**Background**

Small toolrooms and mould shops cut graphite, aluminium and light steel parts with small cutters. They often need flats or grooves around a bar as well. They want one CNC milling machine with a rotary axis, in a corner of an existing shop. The maker is a small machine builder with a jobbing iron foundry next door, and plans 25 machines a year.

**Goals**

- Working travel of at least 350 mm sideways, 220 mm fore and aft and 250 mm vertically.
- Work surface of at least 700 x 220 mm, with 14 mm T-slots for the shops' clamps, carrying 100 kg.
- Spindle speed of 18,000 rpm, with the shops' ER25 collets.
- Rapid traverse of at least 8 m/min on all three linear axes.
- Positioning within 0.05 mm over the full travel.
- Bars up to 60 mm in diameter, with 240 mm free between chuck jaws and centre. The rotary axis may be turned and locked by hand at first, but must accept a motor later.

**Constraints**

- Supply: 3 x 380 V with neutral, 50 Hz, connected load 7.5 kW.
- Floor area 1.8 x 1.5 m, including all axis movement, with doors closed.
- Mass at most 1,100 kg, the limit of the shops' hoists.
- Electrical equipment to EN 60204-1: a lockable isolator, emergency stops at the front and in the operator's hand, and no restart by itself after a mains failure. Vertical loads must stay up without power.
- Shop air of 10 to 35 °C, with oil mist and metal dust. Cutting emulsion comes from the shop's own unit; what runs off the work must be collected.
- Parts and labour: aim for €30,000 a machine.
- The maker can't machine a piece longer than 1,200 mm. Patterns are wooden, and two fitters do all the fine fitting by hand.

## Design

**Where the weight should move**

The cutter is small, so its forces are too. A 4.5 kW spindle at 18,000 rpm gives 4,500 / 1,885 = 2.4 N m, or 480 N at the edge of a 10 mm cutter. Weight governs the machine instead. I allow 190 kg for the sideways slide with its drive, table and rotary axis. With 100 kg of work that makes 290 kg, and the part that lifts it brings the total to about 340 kg.

A cross slide under the table would carry those 290 kg fore and aft. At 220 mm of travel that adds 290 x 9.81 x 0.22 = 626 N m to the overhang. Moving the spindle and its carrier fore and aft instead shifts about 100 kg, or 216 N m. So a ram on the column top carries the spindle (Y), and a knee on the column front carries the table sideways (X) and vertically (Z). Lifting the ram instead of the knee would be lighter work, but the 530 mm ram has to slide back over the column, so it can't ride on a carriage in front of it.

Base and column together are 1,280 mm high, more than the maker can machine, so they are two castings with four M16 bolts, a round pin and a diamond pin. The column is hollow with 14 mm walls; solid, its neck and body alone would weigh about 860 kg.

**Ways that two fitters can make**

Profile rails would save scraping, but they are bought for every machine and still need accurate seats. With two fitters and a foundry at hand, I choose plain 55° dovetails in grey iron. The tongue faces and gibs are ground; flanks and grooves are scraped to them. Each gib tapers 1 : 100 and can move 24 mm, so it takes up 0.24 mm. A hand pump oils the ways and ball nuts.

For X, the weight gives 290 x 9.81 x 0.15 = 430 N of friction. The table's middle lies 100 mm ahead of the way face, and that couple over the 126 mm dovetail adds about 680 N. I double the sum for wedging, to 2.2 kN. A 750 W servo at 1,000 rpm on a 20 x 10 ball screw gives 7.1 N m x 2π x 0.9 / 0.010 m = 4.0 kN, and 10 m/min. Y uses the same motor, coupling, bearing block, housings and nut bracket, so four designs of made parts serve both drives. Class 5 screws with motor encoders save the cost of scales, but whether they keep within 0.05 mm depends on the screws' heat.

**Lifting the knee without hitting the X drive**

A turning screw that stands on the base would rise into the knee by the full stroke, at least 250 mm. The X beam starts 206 mm above the knee's underside, right in its path. So the 32 x 10 screw is fixed in the knee and doesn't turn. The nut turns on the base, in two angular contact bearings, and the screw sinks into a closed well. A toothed belt at 1 : 1 lets the motor hang beside the nut, so its cables stay still.

Lifting 340 kg takes 3,340 N. The overhang adds friction, about 0.15 x 2 x 2,845 x (0.23 + 0.20) / 0.34 = 1.1 kN at the right end of X, or 2.2 kN if I double it for wedging as on X. That makes 5.5 kN. The 1 kW motor gives 5.2 kN after belt losses and 13 kN at its short peak, and a full stroke at rapid takes under 2 s. Without power the load drives back with 3,340 x 0.010 x 0.9 / 2π = 4.8 N m, and the motor's spring-applied brake holds 13 N m. That brake acts through the belt, so a broken belt isn't caught. A second such brake must grip the nut sleeve, tripped when nut and motor turn unequally; whether it fits between the guard tubes is to be checked.

Two guard rails hang from the knee. Their ends stay inside tubes in the base over the whole stroke, so they can't shear a finger.

**Spindle and rotary axis**

A belt-driven spindle for 18,000 rpm would need precision bearings and balancing that this maker isn't set up for. I buy a water-cooled motor spindle, 125 mm across, and hold it in a milled aluminium clamp. A radiator and pump hang on the column's right.

The rotary axis stands on its own bed, located by pins in the middle T-slot. Its centre is 83 mm above the bed, against the bar's 30 mm radius. Two 32008 taper roller bearings carry a shaft with a 100 mm chuck; the far end has a keyed 36 mm stub for the later motor. The tailstock's quill moves 36 mm. Cutting at 30 mm radius asks for 480 x 0.03 = 14 N m, or 22 N m at the spindle's short peak of 3.6 N m. An M8 screw with a brass tip, tightened with 10 N m, presses on the shaft with about 6.2 kN and holds 6,200 x 0.15 x 0.02 = 19 N m, too little for the peak. So two of them lock the shaft side by side, with 37 N m.

**Processes for 25 machines**

Base, column, knee, slide, table and ram are sand cast from wooden patterns, with 1° of draft on most faces and about 3 mm of stock on the main machined ones. The table also has a gutter. A trough, welded from 1.5 mm stainless sheet, is bedded in sealant and screwed to the table's milled rear edge, and runs into the gutter at both ends. It passes the table's cast ends with under 1 mm of room, so the fitters grind off what stands proud there, and sealant fills the gap, or emulsion would run down behind the gutter. One hose drains the gutter and another the front T-slot into the base, which is the sump. Round drive parts are turned, brackets milled, and covers and cabinet cut by laser and bent. None of these needs dedicated forming tools.

**Electrics inside 1.8 metres**

The moving parts sweep about 1,610 mm sideways. A cabinet 331 mm wide on the floor beside them would make 1,941 mm. I hang it on two arms at the column's left, behind the sweep.

The three 230 V drives each take one phase against neutral, so no transformer is needed. A two-channel safety relay serves a stop button on the cabinet and one on a hand pendant. It closes the Z brake and brakes the drives at once, then drops two contactors after 4 s. Only a reset brings the power back. One energy chain carries the cables and oil line to the knee, another the slide's oil line. The X motor's cables end in a free loop, and the spindle's cable and water tubes hang in free bends beside the ram.

**Order of assembly**

Base, guard tubes and column come first, then the screw well, nut housing, Z motor, nut and belt. The knee is lowered onto its ways and the screw. The screw's flange has 0.6 mm of play in the knee, so the nut centres it with the knee at its lowest before the top nut is tightened. Then come slide, ram, table with its trough, rotary axis, spindle and cabinet. For service, the belt cover slides up the screw and the motor slides 9 mm inward to release the belt. A new belt also needs the screw parted from the knee. Before either job the knee is lowered onto a steel prop that comes with the machine: 500 mm of 40 x 40 x 4 mm box section, stood on the base behind the right guard tube. After a belt break the shop's hoist must first lift the knee above it. The model doesn't show the prop.

**Check**

- Travel: met with the bare table, 400 x 250 x 290 mm. With the rotary axis on it, the upper part of Z is blocked wherever the spindle passes over that axis, and no switch guards against this. One under the rotary bed must make the controller bar that space; its place and its cable's way to the cabinet are to be worked out.
- Table: surface met, 800 x 250 mm with 14 mm slots. With 100 kg on it, X needs 2.2 kN of its rated 4.0 kN; Z is less sure, as the rapid traverse shows. At the right end of X the slide keeps 288 mm on its beam and the table's middle stands 22 mm past it; sag there is to be tested.
- Spindle: met, 18,000 rpm and ER25. With 2.4 N m, or 1.6 N m at full speed under the inverter's limit of 3 kW, it is weak for large cutters in steel. Cooling at 35 °C is to be tested.
- Rapid traverse: met on X and Y by the drives' rating, 10 m/min. Z has the same speed, but with 100 kg at the right end of X it may need 5.5 kN, above its motor's rated 5.2 kN though below the peak of 13 kN. Its heat over repeated strokes is to be tested; if it is too much, Z needs a larger motor.
- Positioning: to be tested. The worst place is the ram fully out, with 215 mm left in its ways. Class 5 allows 0.023 mm in 300 mm, and 400 mm of screw grows 0.046 mm when 10 °C warmer than its casting. So a correction for heat, or scales after all, must be worked out.
- Bars: length met, 235 to 271 mm between jaws and centre by the quill alone. A 60 mm bar needs reversed jaws in the 100 mm chuck; their grip, and the length they leave, are to be tested. With a 10 mm cutter the lock's two screws hold 37 N m against 22 N m at the spindle's peak, to be tested. There is no dividing scale yet; the disc behind the chuck must get one. For the later motor there is only the keyed stub: a mount, and a place for its drive in the cabinet, are still to be designed.
- Supply: voltage met, and load met by the sum with the spindle limited. The motors could give 7.0 kW, so at about 85% efficiency they would draw 8.2 kW; the 24 V supply and monitor add 0.28 kW. So the inverter must be set to limit the spindle to 3 kW: (3.0 + 2.5) / 0.85 + 0.28 = 6.8 kW, to be tested.
- Floor area: met without the screen, about 1,610 x 1,315 mm. The cabinet door needs more room when open.
- Mass: 950 kg by estimate, within the limit of 1,100 kg; to be weighed. The second brake, heat exchanger and screen must fit in the 150 kg left.
- Safety functions: isolator, both stops, reset and Z brake are provided; conformity to EN 60204-1 is to be tested. The cabinet's stop lies about 440 mm behind the gutter's front edge, so a reach for it can cross the moving table; a place farther forward must be found. If the belt breaks the knee falls, so the need that vertical loads stay up is missed there; the second brake's place and trip are to be worked out.
- Dust and mist: missed in the cabinet, to be tested elsewhere. The cabinet has filtered fans but open vents, so it isn't sealed, and the fans' coarse mats let fine graphite through. It must be closed, with a heat exchanger in place of the fans; the exchanger's size and place are to be worked out, and the cabinet's heat is to be tested at 35 °C.
- Emulsion: met only in part. The gutter drains to the sump. It ends 30 mm short of the table's rear edge, so what runs off there would miss it; the trough on that edge catches this and leads it in. There is no screen around the cutter against spray and chips. The machine must come with one, locked shut while the spindle or a program runs; its fit in the floor area is to be worked out.
- Cost: not shown; parts and labour must be priced against the €30,000 before release. Shared X and Y parts, hand-fitted ways, the bought spindle and the absence of scales serve it.

**A knee that can fall, a cutter in the open**

The second Z brake, the switch under the rotary bed, the closed cabinet with its heat exchanger, the screen, a stop farther forward, the dividing scale and the correction for the screws' heat aren't yet in the model that follows. All of them hold up its release.

design.py (build123d, millimetres) builds the pieces and their assembly, and ends with product, the parts list, where each made piece names the folder of its shop programs. Its other words: bodies: what moves as one, the first standing still; joins: how the copies of a body hold; joints: a tree, each at 0 in the pose drawn; after: joints that move first; holds_by: the pair that keeps a setting, or hand, or load; stops: copies that meet at the end of a range; loops: pins that close a linkage; couples: gears, screws, belts and cables; cables: drawn only; order: each copy with the way it comes from, and how far; show: about six seconds of the product at work; carries: the load of its use; yearly: how many are made in a year; spec: the ratings, loads, sizes and flows of such a product; drives: what moves each axis; tools: tool points with their payload; unit: two parts of one bought reducer or screw. Part 1 of 6:

FILE: design.py
"""The column's way faces lie at y = 0 and its middle at x = 0. Castings and the pieces bolted to them share that
origin, so that one list of holes serves both sides of a joint. The feed drives and the rotary axis have their own."""
import math
from contextlib import contextmanager
from functools import cache

from build123d import *


# ---------------------------------------------------------------- axes
# The knee runs from a finger's breadth above the belt cover until the table is 10 under the collet nut.
X_RANGE, Y_RANGE, Z_RANGE, QUILL_RANGE = (-225, 175), (-210, 40), (-215, 75), (-20, 16)
LEAD, FEED_SPEED = 10, 167  # mm a turn; mm a second at 1,000 rpm

# ---------------------------------------------------------------- foundry, ways, slots
DRAFT, STOCK = 1, 3
CLAMP_HOLE, CLAMP_RECESS, CLAMP_SINK = 8.5, 15, 6  # a casting is screwed to the mill's table through such holes
# The castings are stress-relieved after roughing. The tongues' faces, the gibs and the table top are ground, and flanks and grooves are scraped to them by hand
DOVETAIL, WAY_PLAY, GRIND = 55, 0.03, 0.2  # flank angle, oil film, grinding stock
CUTTER_D, CUTTER_NECK, FLANK_HEIGHT = 40, 10, 21  # the rest of a flank is a straight land
GIB_THIN, GIB_LAND, GIB_TAPER, GIB_SETBACK = 5, 4.5, 1 / 100, (24, 6)  # at its thin and its thick end: a gib takes up 0.24, of which the oil films are 0.1
GIB_SCREW_OFFSET, GIB_SCREW_L, GIB_HEAD_D, GIB_HEAD_H, GIB_RECESS = 7, 40, 20, 5, sum(GIB_SETBACK)
OIL_THREAD, OIL_FEED, OIL_OUTLET, OIL_GROOVE = 6, 5, 2.5, (60, 7, 1)  # length, width and depth of a groove
SWITCH_L, SWITCH_PITCH, SWITCH_SPOT, DOG_D, DOG_GAP = 36, 10.5, 10, 13, 1.5
OVERRUN, DOG_LEAD = 2, 6  # a limit switch trips 2 past the end of the working stroke, with its dog 4 off its middle
RUN_OUT = 4  # at least, from there to the buffer: at full speed the drives stop in 2.1, and the sinking knee in 3.4
SLOT_W, SLOT_LIP, SLOT_UNDERCUT, SLOT_DEPTH = 14, 12, 24, 23  # T-slot ISO 299, 14 mm
TENON_D, TENON_DEPTH = 10, 12  # shank of the pins that stand in a T-slot
PITCH = {3: 0.5, 4: 0.7, 5: 0.8, 6: 1, 8: 1.25, 10: 1.5, 12: 1.75, 16: 2}
CLEAR = {3: 3.4, 4: 4.5, 5: 5.5, 6: 6.6, 8: 9, 10: 11, 12: 13.5, 16: 17.5}
DRILL_POINT = 0.5 / math.tan(math.radians(59))  # its length for each mm of diameter
COUNTERBORE = {3: 6.5, 4: 8, 5: 10, 6: 11, 8: 14, 10: 18, 12: 20}


def grid(us, vs):
    return [(u, v) for u in us for v in vs]


def circle(d, count, first=0, centre=(0, 0)):
    turns = [math.radians(first + 360 * k / count) for k in range(count)]
    return [(centre[0] + d / 2 * math.cos(a), centre[1] + d / 2 * math.sin(a)) for a in turns]


# ---------------------------------------------------------------- base
PAD_Z, BASE_Z, RIM_Z, TRAY_Z, DECK_Z, PEDESTAL_Z, PLINTH_Z, SUMP_TOP = 50, 60, 205, 189, 252, 295, 315, 366
BASE_FRONT, BASE_HALF, WING_Y, WING_HALF, BASE_BACK, BASE_WALL = -385, 283, -10, 345, 535, 11
FRONT_FEET, REAR_FEET = grid((-246, 246), (-346,)), [(-304, 150), (296, 340)]
STRAINERS, STRAINER_D = grid((-130, 130), (-275,)), 150
SUMP_LID, SUMP_FLOOR = (-362, -222, 180, 456), BASE_Z + BASE_WALL
SUMP_DRAIN = (0, SUMP_FLOOR + 7)  # in the back wall
SUMP_SCREWS = grid((-353, -231), (190, 318, 446))

# ---------------------------------------------------------------- column
FOOT_Z, COLUMN_HALF, NECK_HALF, SHOULDER_Z, COLUMN_BACK, COLUMN_WALL = 410, 165, 122, 800, 495, 14
Z_WAY_HALF, Z_WAY_DEPTH, Z_WAY_START, Z_WAY_END, Z_STRIP = 115, 25, 470, 1279, 38
Y_WAY_HALF, Y_WAY_Z, COLUMN_TOP = 88, 1306, 1330  # as deep as the dovetail cutter reaches
COLUMN_BOLTS, COLUMN_DOWELS, COLUMN_DOWEL_DEPTH = grid((-181, 181), (0, 488)), [(-181, 60), (181, 430)], 18
COLUMN_BOLT_SEAT, COLUMN_CLAMPS, FOOT_RECESS = 394, grid((-60, 60), (520, 983)), 24
REST_Z = (1224, 1250)  # a rib that the column lies on while its ways are milled, and that goes last
DOOR = (78, 250, 432, 728)  # y, y, z, z
DOOR_DEPTH, DOOR_WALL, HINGE_Z, DOOR_LATCH = 24, 6, (472, 636), (236, 580)
ARM_Z, ARM_SIZE, ARM_WALL, ARM_R, ARM_BOLT_Y = (762, 1150), 50, 4, 6, (130, 430)
LEDGE_Y, LEDGE_SIZE, LEDGE_T, LEDGE_SCREWS = (150, 450), 40, 3, grid((ARM_SIZE / 2,), (180, 400))  # angles by which the cabinet rests on the arms
SWITCH_RECESS, Z_SWITCH_X, Y_DOG = 28, 52, (360, 1342)
Y_SWITCH_Y, Y_SWITCH_Z = (Y_DOG[0] + Y_RANGE[0] - DOG_LEAD, Y_DOG[0] + Y_RANGE[1] + DOG_LEAD), Y_DOG[1] - DOG_GAP - (DOG_D + SWITCH_L) / 2
Y_OIL, Y_OIL_X, COLUMN_CLAMP, COLUMN_EARTHS = (200, 1298), 62, (400, 1100), grid((450,), (660, 620))
RAM_LOCK = (110, 1316)
WIPER_SCREWS = [(54, 1290), (84, 1290), (100, 1296), (115, 1324)]
LAMP_SCREWS, OIL_PUMP_SCREWS = grid((55, 80), (1205,)), grid((265, 335), (1000,))
COOLER_SCREWS, WATER_PUMP_SCREWS = [(308, 730), (370, 730), (370, 602)], grid((440,), (605, 725))

# ---------------------------------------------------------------- knee
KNEE_Z, KNEE_TOP, KNEE_FRONT, KNEE_PARTING, KNEE_FLOOR = 795, 1134, -160, -60, 812
BEAM_X, BEAM_Z, KNEE_LIPS, KNEE_CLAMPS = (-370, 178), (1001, 1167), 19, grid((-280, 40), (1080, 1104))
X_WAY_Y, X_WAY_Z, X_WAY_HALF, X_WAY_DEPTH = -130, 1100, 63, 25
KNEE_COVER, KNEE_COVER_T = (-114, 178, 796, 935), 3
KNEE_COVER_SCREWS = [(-105, 923), (62, 927), (168, 925), (-105, 803), (27, 803), (152, 803)]
X_DOG, VANE_TOP, VANE_SCREWS = (-16, 1173), KNEE_Z + 20, grid((Z_SWITCH_X,), (-30, -16))
X_SWITCH_X, X_SWITCH_Z = (X_DOG[0] + X_RANGE[0] - DOG_LEAD, X_DOG[0] + X_RANGE[1] + DOG_LEAD), X_DOG[1] - DOG_GAP - (DOG_D + SWITCH_L) / 2
Z_SWITCH_Z = (KNEE_Z + Z_RANGE[0] - OVERRUN - SWITCH_SPOT, VANE_TOP + Z_RANGE[1] + OVERRUN - SWITCH_SPOT)
Z_OIL, Z_OIL_Z, DISTRIBUTOR, KNEE_CLAMP = (90, -9), 1090, (25, -21), (166, 812)
X_OIL, X_DRIP = grid((-40, -85), (1140.5,))  # to the upper way and to the screw beside its nut, midway between the trough and the dovetail's root
X_GROOVE, X_DRIP_GROOVE = (X_OIL[0], X_OIL[1] + 2), (X_DRIP[0], X_DRIP[1] + 4 - OIL_GROOVE[0] / 2)
DISTRIBUTOR_SCREWS = grid(DISTRIBUTOR[:1], (DISTRIBUTOR[1] - 8, DISTRIBUTOR[1] + 8))
RAIL_X, RAIL_Y, RAIL_Z, RAIL_SIZE, RAIL_T, RAIL_FOOT_T = 112, -142, 312, 40, 4, 8  # angle 40 x 40 x 4
RAIL_SCREW_X, RAIL_SCREW_Z, STRIP_X = 89, (370, 504, 638, 772), (68, 101)
SHEATH, SHEATH_SIZE, SHEATH_WALL, SHEATH_TOP = (90, -120), 60, 2, 406  # the rails' ends never leave these tubes, so that they shear nothing
SHEATH_SCREW = (SHEATH[1], PEDESTAL_Z - 10)
RAIL_FOOT_HOLES = [(13, 29), (29, 13)]  # from the angle's corner
RAIL_FOOT_SCREWS = {side: [(side * (RAIL_X - u), RAIL_Y + v) for u, v in RAIL_FOOT_HOLES] for side in (1, -1)}

# ---------------------------------------------------------------- slide and table
SLIDE_X, SLIDE_Z, SLIDE_FACE, SLIDE_LUG = (-285, 322), (980, 1180), -185, (371, 1040)
SLIDE_CLAMPS = grid((-230, 230), (1122,)) + grid((-130, 160), (1053,))  # behind the table
SLIDE_SLOT_Z, SLIDE_SLOT_END, SLIDE_LIPS = 1080, 284, X_WAY_Y + X_WAY_DEPTH - 1
SLIDE_OIL, SLIDE_OIL_Z, OIL_CLIPS = (-80, -166), 1048, grid((-245, -150), (-174,))
TABLE_X, TABLE_LENGTH, TABLE_FRONT, TABLE_WIDTH, TABLE_Z = 25, 800, -355, 250, 1215
TABLE_SLOTS, TABLE_HOLE, TABLE_RECESS, RECESS_D, RECESS_DEPTH = (-280, -230, -180), (-23, -347), (TABLE_X, -320), 34, 3
GUTTER_HALF, GUTTER_FRONT, GUTTER_BACK, GUTTER_Z, GUTTER_RIM = 444, -385, -135, 1151, 1187
BRACKET_Z, BRACKET_FACE = 1043, -200
TABLE_BOLTS = grid((TABLE_X - 191, TABLE_X + 191), (SLIDE_SLOT_Z,))
TABLE_SCREWS = grid((TABLE_X - 240, TABLE_X + 240), (-154,))
GUTTER_DRAIN, *DRAIN_PLUGS = GUTTER_HOLES = grid((TABLE_X - 417, TABLE_X + 417), (-350, -200))
SLOT_DRAIN, POCKET_Z = (-312, TABLE_SLOTS[0]), 1172
TABLE_BACK, TROUGH_Z = TABLE_FRONT + TABLE_WIDTH, (1188, 1202, 1212)  # the trough's floor, its lip and the top of the side that is screwed on
TROUGH_X, TROUGH_Y = (401, 434), (-155, -80)  # its ends pass round the table and open over the gutter
TROUGH_SCREWS = grid([TABLE_X + x for x in (-360, -120, 120, 360)], (1206,))  # above the lip, within reach of a key

# ---------------------------------------------------------------- ram and spindle
RAM_Y, RAM_FLANGE_Y, HEAD_Z, HEAD_R, RAM_HALF, RAM_WALL = (-15, 450), -80, 1460, 100, 121, 12
SPINDLE_Y, SPINDLE_D, SPINDLE_NOSE, SPINDLE_TOP = -165, 125, 1300, 1694
CLAMP_Z, CLAMP_HALF, CLAMP_R, CLAMP_GAP, EAR_Y, LUG_Y, LUG_Z = (1417, 1517), 79, 72, 2, -205, -125, (1424, 1497)
CLAMP_SCREWS, HEAD_STUDS = grid((-70, 70), (1431, 1503)), grid((-85, 85), (HEAD_Z,))
LUG_SCREWS = grid((-103,), (1441, 1479))
RAM_CLAMPS_Z, RAM_CLAMPS_Y = grid((-30, 30), (20, 410)), grid((-78, 78), (1364,))
RAM_TONGUE = [(x, z, 4) for x, z in ((-97, 1260), (97, 1260), (97, 1340), (-97, 1340))]  # as moulded
RAM_COVER_Z, RAM_COVER_D, RAM_OIL, RAM_DRIP_Y, RAM_CLAMP = 1440, 124, (0, 1338), 393, (20, 1430)
RAM_COVER_SCREWS = circle(108, 4, 45, (0, RAM_COVER_Z))

# ---------------------------------------------------------------- feed drives of X and Y
# Their own frame: z along the screw toward the motor, x toward the casting that carries the bearings.
Y_SCREW_Z = 1280
X_DRIVE = Location(Plane((SLIDE_X[1], X_WAY_Y, X_WAY_Z), x_dir=(0, -1, 0), z_dir=(1, 0, 0)))
Y_DRIVE = Location(Plane((0, COLUMN_BACK, Y_SCREW_Z), x_dir=(0, 0, -1), z_dir=(0, 1, 0)))
BLOCK_L, BLOCK_R, BLOCK_REACH, BEARING_Z, HOUSING_FLOOR, HOUSING_END, MOTOR_Z = 84, 33, 53, 58, 98, 179, 195
SHIM_T = 0.5  # chosen at assembly, for the bearings' preload
BLOCK_SCREWS, HOUSING_SCREWS, FLANGE_SCREWS = grid((22, 42), (-24, 24)), circle(50, 4), circle(82, 4, 45)
BLOCK_DOWELS, BLOCK_DOWEL_DEPTH = grid((32,), (-13, 13)), 11
SLIDE_BLOCK_DOWELS, COLUMN_BLOCK_DOWELS = [(X_WAY_Y - u, X_WAY_Z - v) for u, v in BLOCK_DOWELS], [(v, Y_SCREW_Z - u) for u, v in BLOCK_DOWELS]
END_WALL, GROOVE_HALF, GROOVE_DEPTH, NUT_SEAT, NOTCH = 64, 35, 24, 35, 13
NUT_BRACKET_L, NUT_BRACKET_HALF, NUT_FLAT = 55, 32, 22
X_NUT_Z, Y_NUT_Z = -340, -164  # face of the nut bracket, in the drive's frame
BUFFER_L = {"X": 33, "Y": 43, "Z": 20}  # rubber end stops
NUT_SCREWS = [p for p in circle(47, 8) if abs(p[0]) < 20]  # ball nut DIN 69051, 20 x 10
NUT_BRACKET_SCREWS, NUT_DOWEL_Z, DOWEL_DEPTH = grid((-25, 25), (-46, -27)), -27, 11  # the dowel takes the thrust
END_PLATE_T, END_PLATE_SCREWS = 14, grid((42,), (-24, 0))
BUSH_D, BUSH_Y, BUSH_SCREWS = 84, (8, 20), grid((33,), (-15, 15))
SERVO_SIDE, SERVO_PILOT, SERVO_SHAFT, SERVO_SHAFT_L, SERVO_BOLTS = 130, 110, 22, 57, circle(145, 4, 45)  # 130 mm servo flange
SERVO_L, PLUG_L = {750: 172, 1000: 188}, {750: 55, 1000: 40}
BRAKE_L = {750: 0, 1000: 40}  # the Z motor is longer by its holding brake

# ---------------------------------------------------------------- Z drive, about the screw's axis
Z_SCREW_Y, BELT_CENTRES, PULLEY_TEETH, BELT_PITCH = -125, 140, 46, 5
PULLEY_R = PULLEY_TEETH * BELT_PITCH / math.tau - 0.57
Z_DRIVE = Pos(0, Z_SCREW_Y, 0)
PLATE_Z, CAP_Z, BELT_Z, SLEEVE_Z, Z_BEARING_Z = (488, 500), 507, (509, 529), (436, 540), 450
STAND_BOLTS, CAP_SCREWS, Z_NUT_SCREWS = circle(70, 4, 45), circle(108, 6, 30), [p for p in circle(65, 8) if abs(p[1]) < 30]
Z_FLANGE_T, Z_FLANGE_D, Z_FLANGE_SCREWS, Z_DRIP_R = 12, 70, grid((-27, 27), (0,)), 17.5
KNEE_BORE, Z_FLANGE_PLAY = 40, 0.6  # the ball nut centres the flange, with the knee at its lowest, before the top nut is tightened
TOP_WASHER_T = 10  # it bridges the knee's bore
PULLEY_Z, PULLEY_KEYWAY, PULLEY_GAP_D, PULLEY_GAPS = (BELT_Z[0] - 1, BELT_Z[1] + 2), 32, 3.1, circle(2 * PULLEY_R - 1.1, PULLEY_TEETH)
PULLEY_TIP_R = 0.5  # clears the root of the belt's teeth, HTD 5M
PLATE_EARTH, Z_DRIP_FEED = (-54, -56), (0, KNEE_Z - Z_FLANGE_T / 2)
PLATE_HALF, PLATE_FRONT, MOTOR_SHIFT = 66, -BELT_CENTRES - 65, (-2, 9)  # the motor goes out to tension the belt, and in to let it over its pulley's flange
GUARD_TOP, GUARD_BACK, GUARD_SCREWS, GUARD_WINDOW = 554.5, 47, grid((-35, 35), (sum(PLATE_Z) / 2,)), (-11, 11, -157, -97)
Z_NUT_L, STOP_RING, STOP_WASHER = 78, 8, 4
Z_END = SLEEVE_Z[1] - Z_NUT_L - STOP_RING - (Z_RANGE[1] + OVERRUN + RUN_OUT)  # the screw's lower end, which meets both stops
WELL_FLOOR = Z_END - STOP_WASHER - BUFFER_L["Z"] + Z_RANGE[0] - OVERRUN - RUN_OUT
WELL_BORE, WELL_D, WELL_RIM, WELL_RIM_T, STAND_FLOOR = 40, 48, 56, 4, PEDESTAL_Z + 14

# ---------------------------------------------------------------- rotary axis
# Its own frame: z is the machine's x, x points to the front, y down.
A_Y, A_Z = TABLE_SLOTS[1], TABLE_Z + 140
A_AXIS = Location(Plane((0, A_Y, A_Z), x_dir=(0, -1, 0), z_dir=(1, 0, 0)))
BED_X, BED_TOP, BED_HALF, BED_FLANGE_Z, BED_WEB = (-364, 370), 1272, 42, 1258, 36
BED_SCREWS, BED_SCREW_SEAT = grid((-110, 90), (A_Y,)), 1236
RISER_X, RISER_SCREWS = (-364, -274), grid((-348, -290), (A_Y - 24, A_Y + 24))
BED_TENONS, RISER_TENONS = grid((-250, 250), (A_Y,)), grid((RISER_X[0] + 10, RISER_X[1] - 10), (A_Y,))
BED_HOLE = (-336, 1245)
BARREL, BARREL_D, A_BEARINGS, A_LOCK = (-372, -272), 96, (-366, -293), (-332, -308)
SEAL_SLEEVE_L = 20
A_CAP_SCREWS, DISC, DISC_D, DISC_SCREWS, CHUCK_SCREWS = circle(84, 4, 45), (-234, -222), 114, circle(44, 4, 45), circle(84, 3, 60)
TAIL_X, TAIL_TOP, TAIL_STUD, TAIL_SET_SCREWS = (283, 370), 1292, (323, A_Y), grid((295, 327, 359), (1264,))
TAIL_BARREL, TAIL_D, QUILL, QUILL_D, QUILL_GUIDE, QUILL_LOCK, TAIL_CAP_SCREW = (266, 368), 38, (222, 332), 26, 295, 274, 362
CRANK, CRANK_PIN = (378, 396), (0, -13)
MORSE_2, MORSE_SHANK, MORSE_SOCKET = (17.78, 0.04995), 64, (14.9, 67)  # DIN 228: gauge diameter and taper; length of the shank; bore and depth of the socket
CENTRE_ANGLE = 60  # fits centre holes DIN 332
QUILL_TIP, EJECT = QUILL[0] + MORSE_SHANK + QUILL_RANGE[1], 2.5  # wound past its stroke, the quill pushes its centre out against the screw's tip
QUILL_SLOT, QUILL_COLLAR = (QUILL_GUIDE - QUILL_RANGE[1] - EJECT - 2.55, QUILL_GUIDE - QUILL_RANGE[0] + 2.55), (TAIL_BARREL[1] - 16.05, TAIL_BARREL[1] - 12.05)

# ---------------------------------------------------------------- cabinet, cooler, chains
SHEET = 1.5
CABINET_X, CABINET_Y, CABINET_Z, CABINET_BEVEL = (-546, -215), (82, 682), (745, 1463), 20
CABINET_DOOR_Z, CABINET_DOOR_X, PANEL = (785, 1427), (-550, -524), (-455, -255, 785, 1427)
DOOR_STOP, DOOR_PIVOT = 17, (CABINET_DOOR_X[1] + 0.5, CABINET_Y[1] + 4)  # the flange that the door's cam catches behind; the hinges' pin
PANEL_LAP, PANEL_LIP = 12, 10
CABINET_HINGE_Z, PANEL_LOCK, DOOR_LOCK, PANEL_LATCHES = (870, 1340), (-355, 1397), (112, 1106), grid((-429, -281), (1313,))
LATCH_SCREWS, SIDE_VENTS = grid((0,), (-18, 18)), grid((240, 380, 520), (1404,))
STOP_BUTTON, PENDANT, MAIN_SWITCH = (-492, 1390), (-490, 1080), (-440, 1000)  # on the front, on the front and on the rear wall
SWITCH_BOLTS = grid((-24, 24), (-24, 24))
BACK_PLATE_X, BACK_PLATE_POSTS = -229, grid((125, 640), (815, 1400))
GLANDS = grid((-275,), (320, 355, 495, 530, 565, 610)) + [(PENDANT[0], 150)]
TOP_GLANDS = grid((-280,), (208, 242, 275, 308, 342, 408, 442, 545, 174))
PLATE_STUDS, SHELL_STUD, DOOR_STUD = grid((644,), (935, 905, 875, 845)), (-320, 655), (610, 900)  # earth
CABINET_FANS, INLET = grid((-410,), (300, 570)), (-360, 440)
INLET_SCREWS = grid((INLET[0] - 30, INLET[0] + 30), (INLET[1] - 30, INLET[1] + 30))
# On the back plate: y, z, width, height, depth
GEAR = {"Servo drive": [(y, 1290, 80, 180, 160) for y in (225, 325, 425)], "Spindle inverter": [(545, 1270, 130, 220, 170)], "Line filter": [(535, 1030, 70, 110, 60)],
        "Power supply": [(335, 1030, 60, 110, 115)], "Computer": [(230, 1020, 130, 120, 50)]}
MODULES = {"Control breaker": [(135, 1030, 36, 85, 80)], "Drive breaker": [(139, 1270, 54, 85, 80)], "Neutral block": [(175, 1270, 16, 60, 55)],  # these clip on rails
           "Safety relay": [(388, 1030, 22.5, 100, 120)], "Contactor": [(y, 1030, 45, 85, 95) for y in (424, 471)], "Breaker": [(611, 1030, 72, 85, 80)]}
TOP_HATS = [(135, 1030, 44), (147, 1270, 74), (435, 1030, 124), (611, 1030, 74)]  # y, z, length
CONTROLLER, EXPANSION, RELAY_BOARD = (240, 875, 150, 100), (400, 875, 110, 100), (540, 875, 110, 80)  # y, z, width, height
BOARD_T, DUCT = 1.6, (295, 1128, 340)  # y, z, length
RELAY_TERMINALS = {"supply": (1, 35), "release": (1, 0), "brake": (1, -35), "Z": (-1, 30), "Y": (-1, 10), "X": (-1, -10), "signals": (-1, -31.5)}  # edge, place along it
COOLER_FOOT_T = 3
COOLER_X, COOLER_Y, COOLER_Z, FAN_X, FAN_Z = (COLUMN_HALF + COOLER_FOOT_T, 414), (290, 385), (582, 750), (231, 351), 650
CHAIN_PITCH, CHAIN_W, CHAIN_H, CHAIN_LOOP = 45, 72, 38, 5  # five links make the turn
CHAIN_R = CHAIN_PITCH / 2 / math.sin(math.pi / 2 / CHAIN_LOOP)
CHAIN_HOLE, CHAIN_OUT, CHAIN_PLAY, BRACKET_T, CHAIN_PAD_Y = 15, 72, 12, 3, -39
X_CHAIN_Z, X_CHAIN_TURN, X_CHAIN_LINKS = 976, -533, (3, 3)
Z_CHAIN_X, Z_CHAIN_TURN, Z_CHAIN_LINKS = NECK_HALF + CHAIN_OUT, 1452, (11, 5)
X_CHAIN_Y, Z_CHAIN_Y = KNEE_PARTING + BRACKET_T + CHAIN_H / 2 - CHAIN_R, CHAIN_PAD_Y + CHAIN_H / 2 + CHAIN_R  # middles of the loops
TIE_Z = (602, 468)
CHAIN_END = 41  # from the last pivot to the middle of the end link's holes
X_ANCHOR = X_CHAIN_TURN + X_CHAIN_LINKS[0] * CHAIN_PITCH + CHAIN_END
Z_ANCHORS = [Z_CHAIN_TURN - links * CHAIN_PITCH - CHAIN_END for links in Z_CHAIN_LINKS]
BRACKET_FOOT = grid((19,), (12, 28))  # holes of the chain bracket's short leg
X_BRACKET_Y, Z_BRACKET_Y = X_CHAIN_Y - CHAIN_R + CHAIN_H / 2, Z_CHAIN_Y + CHAIN_R - CHAIN_H / 2
X_BRACKET_SCREWS = [(X_BRACKET_Y + u, X_CHAIN_Z + v) for u, v in BRACKET_FOOT]
Z_BRACKET_SCREWS = [(Z_BRACKET_Y - u, Z_ANCHORS[1] + v) for u, v in BRACKET_FOOT]
HANGER_SCREWS = grid((X_ANCHOR, X_ANCHOR + 24), (1035,))
Z_CHAIN_SCREWS = grid((Z_CHAIN_X - CHAIN_HOLE,), (Z_ANCHORS[0] - CHAIN_HOLE, Z_ANCHORS[0] + CHAIN_HOLE))


# ================================================================ features
# Each adds to, or cuts from, the part that is being built. An axis is "x", "y" or "z";
# places across it are (y, z), (x, z) and (x, y).
CUT = Mode.SUBTRACT


def point(axis, along, across):
    u, v = across[:2]
    return Vector({"x": (along, u, v), "y": (u, along, v), "z": (u, v, along)}[axis])


def way(axis, sign=1):
    return point(axis, math.copysign(1, sign), (0, 0))


def rect(u0, u1, v0, v1, r=0):
    return [(u0, v0, r), (u1, v0, r), (u1, v1, r), (u0, v1, r)]


def mirrored(half):
    """The whole outline from its right half."""
    return half + [(-p[0], *p[1:]) for p in reversed(half) if p[0]]


def sketch(axis, along, corners):
    """A face through corners (u, v) or (u, v, radius)."""
    spots = [point(axis, along, c) for c in corners]
    edges, ends = [], []
    for k, c in enumerate(corners):
        here, r = spots[k], c[2] if len(c) > 2 else 0
        back, on = (spots[k - 1] - here).normalized(), (spots[(k + 1) % len(spots)] - here).normalized()
        half = math.radians(back.get_angle(on)) / 2
        ends.append((here + back * (r / math.tan(half)), here + on * (r / math.tan(half))) if r else (here, here))
        if r:
            edges.append(Edge.make_three_point_arc(ends[-1][0], here + (back + on).normalized() * (r / math.sin(half) - r), ends[-1][1]))
    edges += [Edge.make_line(a[1], b[0]) for a, b in zip(ends, ends[1:] + ends[:1]) if (a[1] - b[0]).length > 1e-5]
    return Face(Wire.combine(edges, 1e-4)[0])


def raised(face, axis, start, end, draft, edge, mode):
    """Extrudes a face from start to end, with draft, and rounds the far edge."""
    if face.normal_at().dot(way(axis, end - start)) < 0:
        face = -face
    with BuildPart(mode=Mode.PRIVATE) as body:
        extrude(face, abs(end - start), dir=way(axis, end - start), taper=draft)
        if edge:
            fillet(body.faces().sort_by(Axis((0, 0, 0), way(axis, end - start)))[-1].edges(), edge)
    add(body.part, mode=mode)


def prism(axis, start, end, corners, mode=Mode.ADD, draft=0, edge=0):
    raised(sketch(axis, start, corners), axis, start, end, draft, edge, mode)


def boss(axis, start, end, centre, d, mode=Mode.ADD, draft=0, edge=0):
    raised(Face(Wire.make_circle(d / 2, Plane(point(axis, start, centre), z_dir=way(axis)))), axis, start, end, draft, edge, mode)


def block(x0, x1, y0, y1, z0, z1, mode=Mode.ADD):
    (x0, x1), (y0, y1), (z0, z1) = sorted((x0, x1)), sorted((y0, y1)), sorted((z0, z1))
    add(Solid.make_box(x1 - x0, y1 - y0, z1 - z0, Plane((x0, y0, z0))), mode=mode)


def rods(axis, start, end, centres, d, mode=Mode.ADD):
    add([Solid.make_cylinder(d / 2, abs(end - start), Plane(point(axis, start, c), z_dir=way(axis, end - start))) for c in centres], mode=mode)


def holes(axis, start, end, centres, d):
    rods(axis, start, end, centres, d, CUT)


def tapped(axis, face, depth, centres, d):
    """Blind threads, drilled two pitches deeper; depth is signed."""
    holes(axis, face - math.copysign(0.5, depth), face + depth, centres, d)
    holes(axis, face, face + depth + math.copysign(2 * PITCH[d], depth), centres, round(d - PITCH[d] + 0.01, 1))


def counterbored(axis, face, seat, end, centres, d):
    holes(axis, face, seat, centres, COUNTERBORE[d])
    holes(axis, face, end, centres, CLEAR[d])


def recessed(axis, face, seat, centres, d):
    """Drilled recesses that end in the drill's 118 degree point."""
    holes(axis, face, seat, centres, d)
    add([Solid.make_cone(d / 2, 0, d * DRILL_POINT, Plane(point(axis, seat, c), z_dir=way(axis, seat - face))) for c in centres], mode=CUT)


def turned(profile, mode=Mode.ADD):
    """Revolves a half section of (diameter, z) or (diameter, z, radius) about z."""
    revolve(sketch("y", 0, [(p[0] / 2, *p[1:]) for p in profile]), Axis.Z, mode=mode)


def ring(bore, d, z0, z1, mode=Mode.ADD):
    turned([(bore, z0), (d, z0), (d, z1), (bore, z1)], mode)


def hexagon(flats, z0, z1, mode=Mode.ADD):
    prism("z", z0, z1, circle(flats / math.cos(math.pi / 6), 6), mode)


def slot(u0, u1, v0, v1):
    return rect(u0, u1, v0, v1, min(u1 - u0, v1 - v0) / 2)


def folded(axis, start, end, path, t):
    """Sheet along a path of its middle, bent with an inside radius of one thickness."""
    spots = [Vector(*p) for p in path]
    normals = [(b - a).normalized().rotate(Axis.Z, 90) for a, b in zip(spots, spots[1:])]
    sides = {1: [], -1: []}
    for k, here in enumerate(spots):
        a, b = normals[max(k - 1, 0)], normals[min(k, len(normals) - 1)]
        turn = a.cross(b).Z
        for side, corners in sides.items():
            corner = here + (a + b) * (side * t / 2 / (1 + a.dot(b)))
            corners.append((corner.X, corner.Y, 0 if abs(turn) < 1e-6 else t if turn * side > 0 else 2 * t))
    prism(axis, start, end, sides[1] + sides[-1][::-1])


def t_slot(axis, start, end, middle, face, inward):
    """A T-slot that runs along the axis."""
    half = [(SLOT_W / 2, -1), (SLOT_W / 2, SLOT_LIP), (SLOT_UNDERCUT / 2, SLOT_LIP), (SLOT_UNDERCUT / 2, SLOT_DEPTH)]
    prism(axis, start, end, [(middle + a, face + inward * b) for a, b in mirrored(half)], CUT)


class Way:
    """A dovetail slideway. In its frame x runs across, y from the bearing face toward the tongue's root, z along."""

    SIN, COS, TAN = (f(math.radians(DOVETAIL)) for f in (math.sin, math.cos, math.tan))

    def __init__(self, plane, half, depth, start, end):
        self.at, self.half, self.depth, self.start, self.end = Location(plane), half, depth, start, end
        self.gib_width = round((depth - 0.3 - GIB_LAND * self.COS) / self.SIN, 1)

    def gib(self, z):
        """Thickness of the gib, which lies on the +x flank."""
        return GIB_THIN + (z - self.start - GIB_SETBACK[0]) * GIB_TAPER

    def flank(self, y, off=0.0):
        return self.half - y / self.TAN + off / self.SIN

    def gib_screws(self):
        """Place, end face and outward sign of the two opposed screws."""
        lift = GIB_SCREW_OFFSET + WAY_PLAY
        return [((self.flank(self.depth / 2, self.gib(z) + lift), self.depth / 2), z, out) for z, out in ((self.start, -1), (self.end, 1))]

    def cut_tongue(self, start, end, reach):
        """Cuts both flanks and shoulders of the male part."""
        land = self.depth - FLANK_HEIGHT
        for side in (1, -1):
            corners = [(self.flank(land), -8), (reach, -8), (reach, self.depth), (self.flank(self.depth), self.depth), (self.flank(land), land)]
            add(self.at * Solid.extrude(sketch("z", start, [(side * x, y) for x, y in corners]), (0, 0, end - start)), mode=CUT)

    def cut_groove(self, past=60):
        """Cuts the female part, wider toward one end for the gib, and the seats of the gib screws."""
        z0, z1, floor, top = self.start - past, self.end + past, -WAY_PLAY, self.depth + 8
        plain, gibbed = ([(-side * 10, floor), (side * self.flank(floor, off), floor), (side * self.flank(FLANK_HEIGHT, off), FLANK_HEIGHT),
                          (side * self.flank(FLANK_HEIGHT, off), top), (-side * 10, top)] for side, off in ((-1, WAY_PLAY), (1, self.gib(z0) + WAY_PLAY)))
        with BuildPart(mode=Mode.PRIVATE) as cutter:
            prism("z", z0, z1, plain)
            add(Solid.extrude(sketch("z", z0, gibbed), ((z1 - z0) * GIB_TAPER / self.SIN, 0, z1 - z0)))
            for centre, z, out in self.gib_screws():
                rods("z", z + out, z - out * GIB_RECESS, [centre], GIB_HEAD_D + 1)
                add(Solid.make_cone((GIB_HEAD_D + 1) / 2, 0, (GIB_HEAD_D + 1) * DRILL_POINT, Plane((*centre, z - out * GIB_RECESS), z_dir=(0, 0, -out))))
                rods("z", z, z - out * (GIB_RECESS + GIB_SCREW_L + 1), [centre], 8)
                rods("z", z, z - out * (GIB_RECESS + GIB_SCREW_L + 4), [centre], 6.8)
        add(self.at * cutter.part, mode=CUT)

    def gib_place(self):
        y = (self.depth - GIB_LAND * self.COS) / 2
        return self.at * Location(Plane((self.flank(y, WAY_PLAY), y, self.start + GIB_SETBACK[0]), x_dir=(0, 0, 1), z_dir=(-1 / self.TAN, 1, 0)))


Z_WAY = Way(Plane.XY, Z_WAY_HALF, Z_WAY_DEPTH, KNEE_Z, KNEE_TOP)
X_WAY = Way(Plane((0, X_WAY_Y, X_WAY_Z), x_dir=(0, 0, -1), z_dir=(1, 0, 0)), X_WAY_HALF, X_WAY_DEPTH, *SLIDE_X)  # the gib lies below
Y_WAY = Way(Plane((0, 0, Y_WAY_Z), x_dir=(1, 0, 0), z_dir=(0, -1, 0)), Y_WAY_HALF, COLUMN_TOP + 1 - Y_WAY_Z, -COLUMN_BACK, -Z_WAY_DEPTH)


def switch_screws(u, v):
    return grid((u - SWITCH_PITCH / 2, u + SWITCH_PITCH / 2), (v,))


def oil_feed(axis, face, end, centre):
    """The thread of an oil fitting, and the drilling behind it."""
    tapped(axis, face, math.copysign(7, end - face), [centre], OIL_THREAD)
    holes(axis, face, end, [centre], OIL_FEED)


def oil_groove(u, v, upright=True):
    du, dv = OIL_GROOVE[1::-1] if upright else OIL_GROOVE[:2]
    return slot(u - du / 2, u + du / 2, v - dv / 2, v + dv / 2)


def ram_side(half, y):
    """A side of the ram, which narrows toward the back with the draft."""
    return half - (y - RAM_Y[0]) * math.tan(math.radians(DRAFT))


def sheath_opening(side):
    half = SHEATH_SIZE / 2 + 0.2
    return rect(side * SHEATH[0] - half, side * SHEATH[0] + half, SHEATH[1] - half, SHEATH[1] + half, 2 * SHEATH_WALL + 0.2)


def hinge_screws(u):
    return [(u, z + dz) for z in HINGE_Z for dz in (-18, 18)]


# ================================================================ castings
# Each has a skin (as it leaves the sand, with its machining stock) and a core (with its prints).
def base_outline(inset):
    front, half, wing = BASE_FRONT + inset, BASE_HALF - inset, WING_HALF - inset
    return mirrored([(half, front, 45 - inset), (half, WING_Y + inset, 12 + inset), (wing, WING_Y + inset, 35 - inset),
                     (wing, 400 - inset, 50 - inset), (215 - inset, 400 - inset, 12 + inset), (215 - inset, BASE_BACK - inset, 35 - inset)])


@cache
def base_skin():
    with BuildPart() as base:
        prism("z", BASE_Z, RIM_Z, base_outline(0), draft=DRAFT, edge=5)
        prism("z", RIM_Z + 1, TRAY_Z, base_outline(16), CUT, draft=5, edge=5)  # coolant tray
        for foot in FRONT_FEET:
            boss("z", TRAY_Z - 5, RIM_Z - 2, foot, 58, draft=5, edge=4)
        for foot in FRONT_FEET + REAR_FEET:
            boss("z", BASE_Z, PAD_Z, foot, 60, draft=5)
        boss("z", TRAY_Z - 5, DECK_Z, REAR_FEET[0], 66, draft=2, edge=6)
        prism("z", BASE_Z, DECK_Z, rect(150, WING_HALF + 2, 50, 403, 45), draft=DRAFT, edge=10)  # right deck
        prism("z", BASE_Z, SUMP_TOP, rect(-386, -209, 164, 472, 40), draft=DRAFT, edge=6)  # pump well
        prism("z", BASE_Z, PLINTH_Z - 6, rect(-235, -190, 172, 464, 10), draft=DRAFT)
        prism("z", BASE_Z, PLINTH_Z + STOCK, rect(-211, 211, -36, 528, 30), draft=DRAFT)  # plinth of the column
        prism("z", BASE_Z, PEDESTAL_Z + STOCK, rect(-136, 136, -197, 20, 20), draft=DRAFT)  # pedestal of the Z drive
    return base.part


@cache
def base_core():
    floor = SUMP_FLOOR
    with BuildPart() as core:  # the sump
        prism("z", floor, TRAY_Z - BASE_WALL - 3, base_outline(BASE_WALL), draft=DRAFT)
        prism("z", floor + 5, DECK_Z - 16, rect(100, WING_HALF - 13, 64, 386, 32), draft=DRAFT)
        prism("z", floor, SUMP_TOP - 14, rect(-374, -222, 176, 460, 28), draft=DRAFT)
        prism("z", floor + 5, PLINTH_Z - 30, rect(-198, 198, -23, 515, 20), draft=DRAFT)
        prism("z", floor + 5, PEDESTAL_Z - 20, rect(-125, 125, -185, 0, 10), draft=DRAFT)
        for foot in FRONT_FEET + REAR_FEET:
            boss("z", floor - 1, DECK_Z, foot, 62 if foot in FRONT_FEET else 50, CUT, draft=-DRAFT)
        prism("z", SUMP_TOP - 30, SUMP_TOP + 40, rect(-342, -242, 205, 430, 20), draft=2)
        prism("z", PLINTH_Z - 50, PLINTH_Z + 45, rect(-110, 110, 100, 420, 30), draft=2)
        for centre in STRAINERS:
            boss("z", TRAY_Z - 30, TRAY_Z, centre, STRAINER_D - 20, draft=2)
            boss("z", TRAY_Z - 3, TRAY_Z + 40, centre, STRAINER_D + 3, draft=2)
    return core.part


def make_base():
    with BuildPart() as base:
        add(base_skin())
        add(base_core(), mode=CUT)
        block(-208, 208, -40, 530, PLINTH_Z, PLINTH_Z + 10, CUT)
        block(-140, 140, -200, -38, PEDESTAL_Z, PEDESTAL_Z + 10, CUT)
        for side in (1, -1):  # the guard rails and the Z screw sink into the base
            prism("z", PEDESTAL_Z + 1, PEDESTAL_Z - 22, sheath_opening(side), CUT)
            holes("x", side * SHEATH[0], side * 140, [SHEATH_SCREW], 6)
        holes("z", PEDESTAL_Z, PEDESTAL_Z - 22, [(0, Z_SCREW_Y)], WELL_D)
        add(Solid.make_cone(WELL_D / 2, WELL_D / 2 + 0.5, 0.5, Plane((0, Z_SCREW_Y, PEDESTAL_Z - 0.5))), mode=CUT)
        holes("y", BASE_BACK - BASE_WALL - 2, BASE_BACK, [SUMP_DRAIN], 12)
        holes("z", PEDESTAL_Z, PEDESTAL_Z - 22, [(x, y + Z_SCREW_Y) for x, y in STAND_BOLTS], 8)
        holes("z", PLINTH_Z, PLINTH_Z - 32, COLUMN_BOLTS, 16)
        holes("z", PLINTH_Z, PLINTH_Z - COLUMN_DOWEL_DEPTH, COLUMN_DOWELS, 10)
        holes("z", PAD_Z, DECK_Z, FRONT_FEET + REAR_FEET, CLEAR[16])
        tapped("z", SUMP_TOP, -8, SUMP_SCREWS, 5)
    return base.part


def both_sides(half, corners, edge=0, mode=Mode.ADD):
    for side in (1, -1):
        prism("x", 0, side * half, corners, mode, DRAFT, edge)


@cache
def column_skin():
    with BuildPart() as column:
        both_sides(207, rect(-31, 521, PLINTH_Z - 40, FOOT_Z + 3, 24), 20)
        prism("y", -60, 560, mirrored([(0, PLINTH_Z - 5.8), (220, PLINTH_Z - 2), (220, 200)]), CUT)
        both_sides(COLUMN_HALF, rect(38, COLUMN_BACK, FOOT_Z - 30, SHOULDER_Z + 5, 18), 12)
        both_sides(NECK_HALF, rect(Z_WAY_DEPTH - 5, COLUMN_BACK - 3, SHOULDER_Z - 40, COLUMN_TOP + 5, 4))
        both_sides(Z_WAY_HALF + 4, rect(-5, 70, Z_WAY_START - 2, Z_WAY_END + 5, 4))
        both_sides(NECK_HALF + 1, rect(COLUMN_BACK - 30, COLUMN_BACK + 5, Y_SCREW_Z - 64, COLUMN_TOP + 4, 4))  # pad of the Y drive
        both_sides(NECK_HALF - 10, rect(COLUMN_BACK - 10, 521, *REST_Z, 3))
        prism("x", -NECK_HALF + 5, -COLUMN_HALF, rect(95, 465, ARM_Z[1] - 28, ARM_Z[1] + 28, 12), draft=2, edge=4)  # pad of the upper arm
    return column.part


@cache
def column_core():
    with BuildPart() as core:
        both_sides(COLUMN_HALF - COLUMN_WALL, rect(53, COLUMN_BACK - 15, PLINTH_Z + 24, SHOULDER_Z - 14, 20), 12)
        both_sides(NECK_HALF - COLUMN_WALL, rect(42, COLUMN_BACK - 18, SHOULDER_Z - 60, Y_SCREW_Z - 44, 20), 12)
        both_sides(152, rect(-15, 505, PLINTH_Z + 30, FOOT_Z - 17, 12), 10)
        both_sides(190, rect(34, 454, PLINTH_Z + 30, FOOT_Z - 17, 12), 10)
        for side in (1, -1):
            prism("x", side * 48, side * (NECK_HALF - COLUMN_WALL - 2), rect(44, COLUMN_BACK - 20, Y_SCREW_Z - 80, Y_WAY_Z - 16, 16), draft=DRAFT, edge=8)
        both_sides(52, rect(COLUMN_BACK - 56, COLUMN_BACK - 24, Y_SCREW_Z - 80, Y_SCREW_Z - 27, 8))
        both_sides(GROOVE_HALF - 5, rect(50, COLUMN_BACK - END_WALL - 6, Y_SCREW_Z - GROOVE_DEPTH + 5, COLUMN_TOP, 8), 6)
        both_sides(100, rect(110, 410, PLINTH_Z - 60, PLINTH_Z + 60, 20))
        both_sides(COLUMN_HALF + 40, rect(DOOR[0] + 18, DOOR[1] - 30, DOOR[2] + 22, DOOR[3] - 22, 20))
        both_sides(26, rect(170, 330, Y_SCREW_Z - 90, COLUMN_TOP, 20))
        both_sides(62, rect(-40, COLUMN_BACK + 45, Y_WAY_Z + 4.5, COLUMN_TOP + 50, 4))
    return core.part


def make_column():
    back, trough = COLUMN_BACK, Y_SCREW_Z - GROOVE_DEPTH
    with BuildPart() as column:
        add(column_skin())
        add(column_core(), mode=CUT)
        block(-220, 220, -60, 560, PLINTH_Z - 10, PLINTH_Z, CUT)
        block(-130, 130, 0, 510, COLUMN_TOP, COLUMN_TOP + 10, CUT)
        block(-130, 130, back, back + 30, Y_SCREW_Z - 70, COLUMN_TOP, CUT)
        # Z ways
        block(-130, 130, -10, 0, Z_WAY_START - 10, COLUMN_TOP, CUT)
        block(-130, 130, -10, Z_WAY_DEPTH, Z_WAY_END, COLUMN_TOP, CUT)
        Z_WAY.cut_tongue(Z_WAY_START - 10, Z_WAY_END + 1, 130)
        relief = Z_WAY_HALF - Z_STRIP
        block(-relief, relief, -1, 4, Z_WAY_START - 10, Z_WAY_END + 1, CUT)
        prism("y", 0, SWITCH_RECESS, rect(-relief + 3, relief - 3, Z_WAY_START + 25, 1000, 12), CUT)
        # Y ways, and the trough of the Y screw
        Y_WAY.cut_groove(10)
        prism("z", COLUMN_TOP, trough, rect(-GROOVE_HALF, GROOVE_HALF, -30, back - END_WALL, 12), CUT)
        block(-NOTCH, NOTCH, back - END_WALL - 1, back + 1, Y_SCREW_Z - NOTCH, COLUMN_TOP, CUT)
        holes("y", -1, BUSH_Y[1], [(0, Y_SCREW_Z)], BUSH_D)
        tapped("y", BUSH_Y[1], 10, [(v, Y_SCREW_Z - u) for u, v in BUSH_SCREWS], 5)
        tapped("y", back, -18, [(v, Y_SCREW_Z - u) for u, v in BLOCK_SCREWS], 8)
        holes("y", back, back - BLOCK_DOWEL_DEPTH, COLUMN_BLOCK_DOWELS, 6)
        tapped("y", Z_WAY_DEPTH, 8, [(side * x, z) for x, z in WIPER_SCREWS for side in (1, -1)], 4)
        holes("x", NECK_HALF, Y_WAY_HALF - 10, [RAM_LOCK], 6)
        for side in (1, -1):
            oil_feed("x", side * NECK_HALF, side * (Y_OIL_X - 4), Y_OIL)
            holes("z", Y_WAY_Z, Y_OIL[1], [(side * Y_OIL_X, Y_OIL[0])], OIL_OUTLET)
            prism("z", Y_WAY_Z, Y_WAY_Z - OIL_GROOVE[2], oil_groove(side * Y_OIL_X, Y_OIL[0]), CUT)
        # foot
        holes("z", PLINTH_Z, FOOT_Z + 5, COLUMN_BOLTS, CLEAR[16])
        recessed("z", FOOT_Z + 5, COLUMN_BOLT_SEAT, COLUMN_BOLTS, 31)  # seats of spherical washers
        holes("y", 0, back, COLUMN_CLAMPS, CLAMP_HOLE)
        recessed("y", 0, SWITCH_RECESS + CLAMP_SINK, COLUMN_CLAMPS, 20)
        recessed("z", PLINTH_Z, PLINTH_Z + 2 * CLAMP_SINK, COLUMN_BOLTS, FOOT_RECESS)
        holes("z", PLINTH_Z, PLINTH_Z + COLUMN_DOWEL_DEPTH, COLUMN_DOWELS, 10)
        # what is screwed to it
        for side in (1, -1):
            tapped("x", side * COLUMN_HALF, -side * 9, hinge_screws(DOOR[0] - 15), 4)
            tapped("x", side * COLUMN_HALF, -side * 10, [DOOR_LATCH], 6)
        holes("x", -COLUMN_HALF, -COLUMN_HALF + COLUMN_WALL + 1, grid(ARM_BOLT_Y, ARM_Z[:1]), 8)
        tapped("x", -COLUMN_HALF, 18, grid(ARM_BOLT_Y, ARM_Z[1:]), 8)
        tapped("x", -NECK_HALF, 9, LAMP_SCREWS, 5)
        tapped("x", NECK_HALF, -9, OIL_PUMP_SCREWS + Z_BRACKET_SCREWS, 5)
        tapped("x", COLUMN_HALF, -9, COOLER_SCREWS + WATER_PUMP_SCREWS, 5)
        tapped("x", NECK_HALF, -7, [p for y in Y_SWITCH_Y for p in switch_screws(y, Y_SWITCH_Z)], 3)
        tapped("y", SWITCH_RECESS, 7, [p for z in Z_SWITCH_Z for p in switch_screws(Z_SWITCH_X, z)], 3)
        tapped("x", NECK_HALF, -9, [COLUMN_CLAMP], 4)
        tapped("x", -COLUMN_HALF, 9, COLUMN_EARTHS, 4)
    return column.part

@cache
def door_skin():
    y0, y1, z0, z1 = DOOR
    middle = (z0 + z1) / 2
    with BuildPart() as door:  # x from the column's side, z from the door's middle
        prism("x", -2, DOOR_DEPTH, rect(y0 - 2, y1, z0 - middle, z1 - middle, 16), draft=2, edge=9)
    return door.part


@cache
def door_core():
    y0, y1, z0, z1 = DOOR
    half = (z1 - z0) / 2 - 7
    with BuildPart() as core:
        prism("x", -2, DOOR_DEPTH - DOOR_WALL, rect(y0 + 12, y1 - 7, -half, half, 10), draft=2, edge=4)
        boss("x", DOOR_DEPTH, -2, (DOOR_LATCH[0] + 1, 0), 22, CUT, draft=2)
        prism("x", -2, -30, rect(y0 + 12, y1 - 7, -half, half, 10), draft=2)
    return core.part


def make_right_door():
    middle = (DOOR[2] + DOOR[3]) / 2
    with BuildPart() as door:
        add(door_skin())
        add(door_core(), mode=CUT)
        block(-5, 0, 0, 300, -200, 200, CUT)
        block(-5, 30, 0, DOOR[0], -200, 200, CUT)
        counterbored("x", DOOR_DEPTH, DOOR_DEPTH - 7, 0, [(DOOR_LATCH[0], 0)], 6)
        tapped("y", DOOR[0], 8, [(x, z - middle) for x, z in hinge_screws(12)], 4)
    return door.part


def make_left_door():
    with BuildPart() as door:
        add(mirror(make_right_door(), Plane.YZ, mode=Mode.PRIVATE))
    return door.part


@cache
def knee_skin():
    p, low = KNEE_PARTING, KNEE_Z - 5
    with BuildPart() as knee:
        prism("y", p, KNEE_FRONT - STOCK, [(-116, low, 5), (204, low, 5), (204, 882, 8), (179, 882, 4), (179, 936, 16), (-116, 936, 8)], draft=DRAFT)
        prism("y", p, KNEE_FRONT + 10, rect(-106, 176, 900, 968, 14), draft=DRAFT, edge=8)
        prism("y", p, KNEE_FRONT + 4, rect(-18, 62, 925, 959, 12), draft=DRAFT, edge=4)
        prism("y", p, -118, rect(150, 230, 898, 972, 16), draft=2, edge=10)
        prism("y", p, CHAIN_PAD_Y, rect(169, 189, Z_ANCHORS[0] - 25, Z_ANCHORS[0] + 25, 6), draft=2)  # pad of the chain
        prism("y", p, -100, rect(-103, 172, 950, 1020, 8), draft=DRAFT)
        prism("y", p, X_WAY_Y - STOCK, rect(*BEAM_X, *BEAM_Z, 4), draft=DRAFT)
        prism("y", X_WAY_Y - STOCK - 1, X_WAY_Y + X_WAY_DEPTH - STOCK, rect(BEAM_X[0] - 20, BEAM_X[1] + 20, BEAM_Z[0] - 10, X_WAY_Z - X_WAY_HALF - 3), CUT, draft=3)
        prism("y", X_WAY_Y - STOCK - 1, X_WAY_Y + NUT_SEAT - 4, rect(BEAM_X[0] - 20, BEAM_X[1] + 20, X_WAY_Z - 31, X_WAY_Z + 31), CUT, draft=3)
        prism("y", p, KNEE_LIPS + STOCK, rect(-142, 152, low, KNEE_TOP + 5, 8), draft=DRAFT)
        prism("y", Z_WAY_DEPTH + 3, STOCK, rect(-92, 92, low - 20, KNEE_TOP + 20), CUT, draft=3)
    return knee.part


@cache
def knee_core():
    with BuildPart() as core:
        prism("y", KNEE_FRONT - 60, -74, rect(-98, 162, KNEE_FLOOR, 922, 14), edge=8)
        prism("y", KNEE_FRONT - 4, KNEE_FRONT - 60, rect(-106, 170, KNEE_FLOOR - 8, 930, 20), draft=2)
        prism("y", -60, -88, rect(-64, 92, KNEE_FLOOR - 10, 848, 10), CUT, edge=7)
        prism("y", -60, -84, rect(-45, 86, 838, 935, 10), CUT, edge=7)
        prism("y", -60, KNEE_FRONT + 8, rect(-110, -63, 880, 915, 6), CUT)
        boss("z", KNEE_FLOOR - 5, 856, (31, -97), 26, CUT, edge=2)
        boss("x", 170, 138, (-120, 846), 54, CUT, edge=5)
        prism("y", -18, -46, rect(-124, 134, KNEE_FLOOR, KNEE_TOP - 16, 18), draft=2, edge=6)  # hollow behind the ways
        prism("y", -40, -70, rect(-86, 132, 940, KNEE_TOP - 18, 18), draft=2, edge=8)
        for z0, z1 in ((822, 960), (978, KNEE_TOP - 22)):
            prism("y", -20, 50, rect(-74, 74, z0, z1, 18), draft=2)
        for x0, x1 in ((-318, -245), (-230, -157)):  # pockets behind the beam
            prism("y", KNEE_PARTING, -80, rect(x0, x1, 1022, 1132, 14), draft=3, edge=6)
            prism("y", KNEE_PARTING, KNEE_PARTING + 25, rect(x0, x1, 1022, 1132, 14), draft=3)
    return core.part


def make_knee():
    with BuildPart() as knee:
        add(knee_skin())
        add(knee_core(), mode=CUT)
        block(-150, 210, -170, 30, KNEE_Z - 10, KNEE_Z, CUT)
        block(-150, 160, KNEE_PARTING, 30, KNEE_TOP, KNEE_TOP + 10, CUT)
        block(-150, 210, KNEE_FRONT - 10, KNEE_FRONT, KNEE_Z, 970, CUT)
        block(71, 144, KNEE_FRONT - 1, KNEE_FRONT + 20, 915, 975, CUT)
        # Z ways
        block(-150, 160, KNEE_LIPS, 30, KNEE_Z, KNEE_TOP, CUT)
        Z_WAY.cut_groove(10)
        # X ways and the trough of the X screw
        block(BEAM_X[0] - 5, BEAM_X[1] + 5, X_WAY_Y - 5, X_WAY_Y, 990, 1170, CUT)
        X_WAY.cut_tongue(BEAM_X[0] - 5, BEAM_X[1] + 5, X_WAY_Z - BEAM_Z[0] + 5)
        block(BEAM_X[0] - 5, BEAM_X[1] + 5, X_WAY_Y - 1, X_WAY_Y + NUT_SEAT, X_WAY_Z - GROOVE_HALF, X_WAY_Z + GROOVE_HALF, CUT)
        tapped("y", X_WAY_Y + NUT_SEAT, 14, [(SLIDE_X[1] + X_NUT_Z + z, X_WAY_Z + v) for v, z in NUT_BRACKET_SCREWS], 6)
        holes("y", X_WAY_Y + NUT_SEAT, X_WAY_Y + NUT_SEAT + DOWEL_DEPTH, [(SLIDE_X[1] + X_NUT_Z + NUT_DOWEL_Z, X_WAY_Z)], 10)
        holes("y", X_WAY_Y, 0, KNEE_CLAMPS, CLAMP_HOLE)
        recessed("y", X_WAY_Y, X_WAY_Y + NUT_SEAT + CLAMP_SINK, KNEE_CLAMPS, CLAMP_RECESS)
        # oil
        for x in (Z_OIL[0], -Z_OIL[0]):
            oil_feed("z", KNEE_TOP, Z_OIL_Z - 4, (x, Z_OIL[1]))
            holes("y", 0, Z_OIL[1], [(x, Z_OIL_Z)], OIL_OUTLET)
            prism("y", 0, -OIL_GROOVE[2], oil_groove(x, Z_OIL_Z), CUT)
        for feed in (X_OIL, X_DRIP):
            oil_feed("y", KNEE_PARTING, X_WAY_Y + 10, feed)
            recessed("y", X_WAY_Y + 20, X_WAY_Y + 10, [feed], OIL_FEED)
            holes("y", X_WAY_Y + 10, X_WAY_Y, [feed], OIL_OUTLET)
        holes("z", X_OIL[1], X_WAY_Z + X_WAY_HALF, [(X_OIL[0], X_WAY_Y + 14)], OIL_OUTLET)  # to the flank that bears the slide; the jig's bush guides the drill on the slope
        prism("y", X_WAY_Y, X_WAY_Y + OIL_GROOVE[2], oil_groove(*X_GROOVE, False), CUT)
        prism("y", X_WAY_Y, X_WAY_Y + OIL_GROOVE[2], oil_groove(*X_DRIP_GROOVE), CUT)  # open to the trough, straight above the screw
        tapped("z", KNEE_TOP, -9, DISTRIBUTOR_SCREWS, 4)
        # underside
        holes("z", KNEE_Z, KNEE_FLOOR + 1, [(0, Z_SCREW_Y)], KNEE_BORE)
        tapped("z", KNEE_Z, 11, [(x, y + Z_SCREW_Y) for x, y in Z_FLANGE_SCREWS], 6)
        tapped("z", KNEE_Z, 10, RAIL_FOOT_SCREWS[1] + RAIL_FOOT_SCREWS[-1], 6)
        tapped("z", KNEE_Z, 10, VANE_SCREWS, 5)
        holes("z", KNEE_Z, 857, [(31, -97)], 15)
        holes("z", KNEE_Z, KNEE_FLOOR + 1, [(66, -104)], 25)
        holes("z", KNEE_Z, KNEE_FLOOR + 1, [(46, -130)], 18)
        # front and back
        tapped("y", KNEE_FRONT, 8, KNEE_COVER_SCREWS + [(188, 838)], 5)
        tapped("y", KNEE_FRONT + 4, 8, grid((-2, 30, 43), (946,)), 5)
        tapped("y", KNEE_FRONT + 20, 10, [(91, 951), (108, 951), (131, 951), (131, 937)], 6)
        tapped("y", KNEE_PARTING, -10, HANGER_SCREWS, 5)
        tapped("y", CHAIN_PAD_Y, -10, Z_CHAIN_SCREWS, 5)
        tapped("y", KNEE_PARTING, -7, [p for x in X_SWITCH_X for p in switch_screws(x, X_SWITCH_Z)], 3)
        tapped("y", KNEE_PARTING, -9, [KNEE_CLAMP], 4)
    return knee.part


def slide_outline(over=0):
    (x0, x1), (z0, z1) = SLIDE_X, SLIDE_Z
    return [(x0 - over, z0 - over), (SLIDE_LUG[0] + over, z0 - over), (SLIDE_LUG[0] + over, SLIDE_LUG[1] + over),
            (x1 + over, SLIDE_LUG[1] + over, 6.5), (x1 + over, z1 + over), (x0 - over, z1 + over)]


def slide_groove():
    prism("y", X_WAY_Y + X_WAY_DEPTH + STOCK, -140, rect(SLIDE_X[0] - 30, SLIDE_LUG[0] + 30, 990, 1010), CUT, draft=3, edge=4)  # thins the lower lip for the foundry


@cache
def slide_skin():
    lips = X_WAY_Y + X_WAY_DEPTH + 2
    with BuildPart() as slide:
        prism("y", SLIDE_FACE - STOCK, lips, slide_outline(STOCK + 1.5), draft=DRAFT)
        prism("y", lips + 1, X_WAY_Y + STOCK, rect(SLIDE_X[0] - 30, SLIDE_LUG[0] + 30, X_WAY_Z - 45, X_WAY_Z + 45), CUT, draft=3)
        slide_groove()
    return slide.part
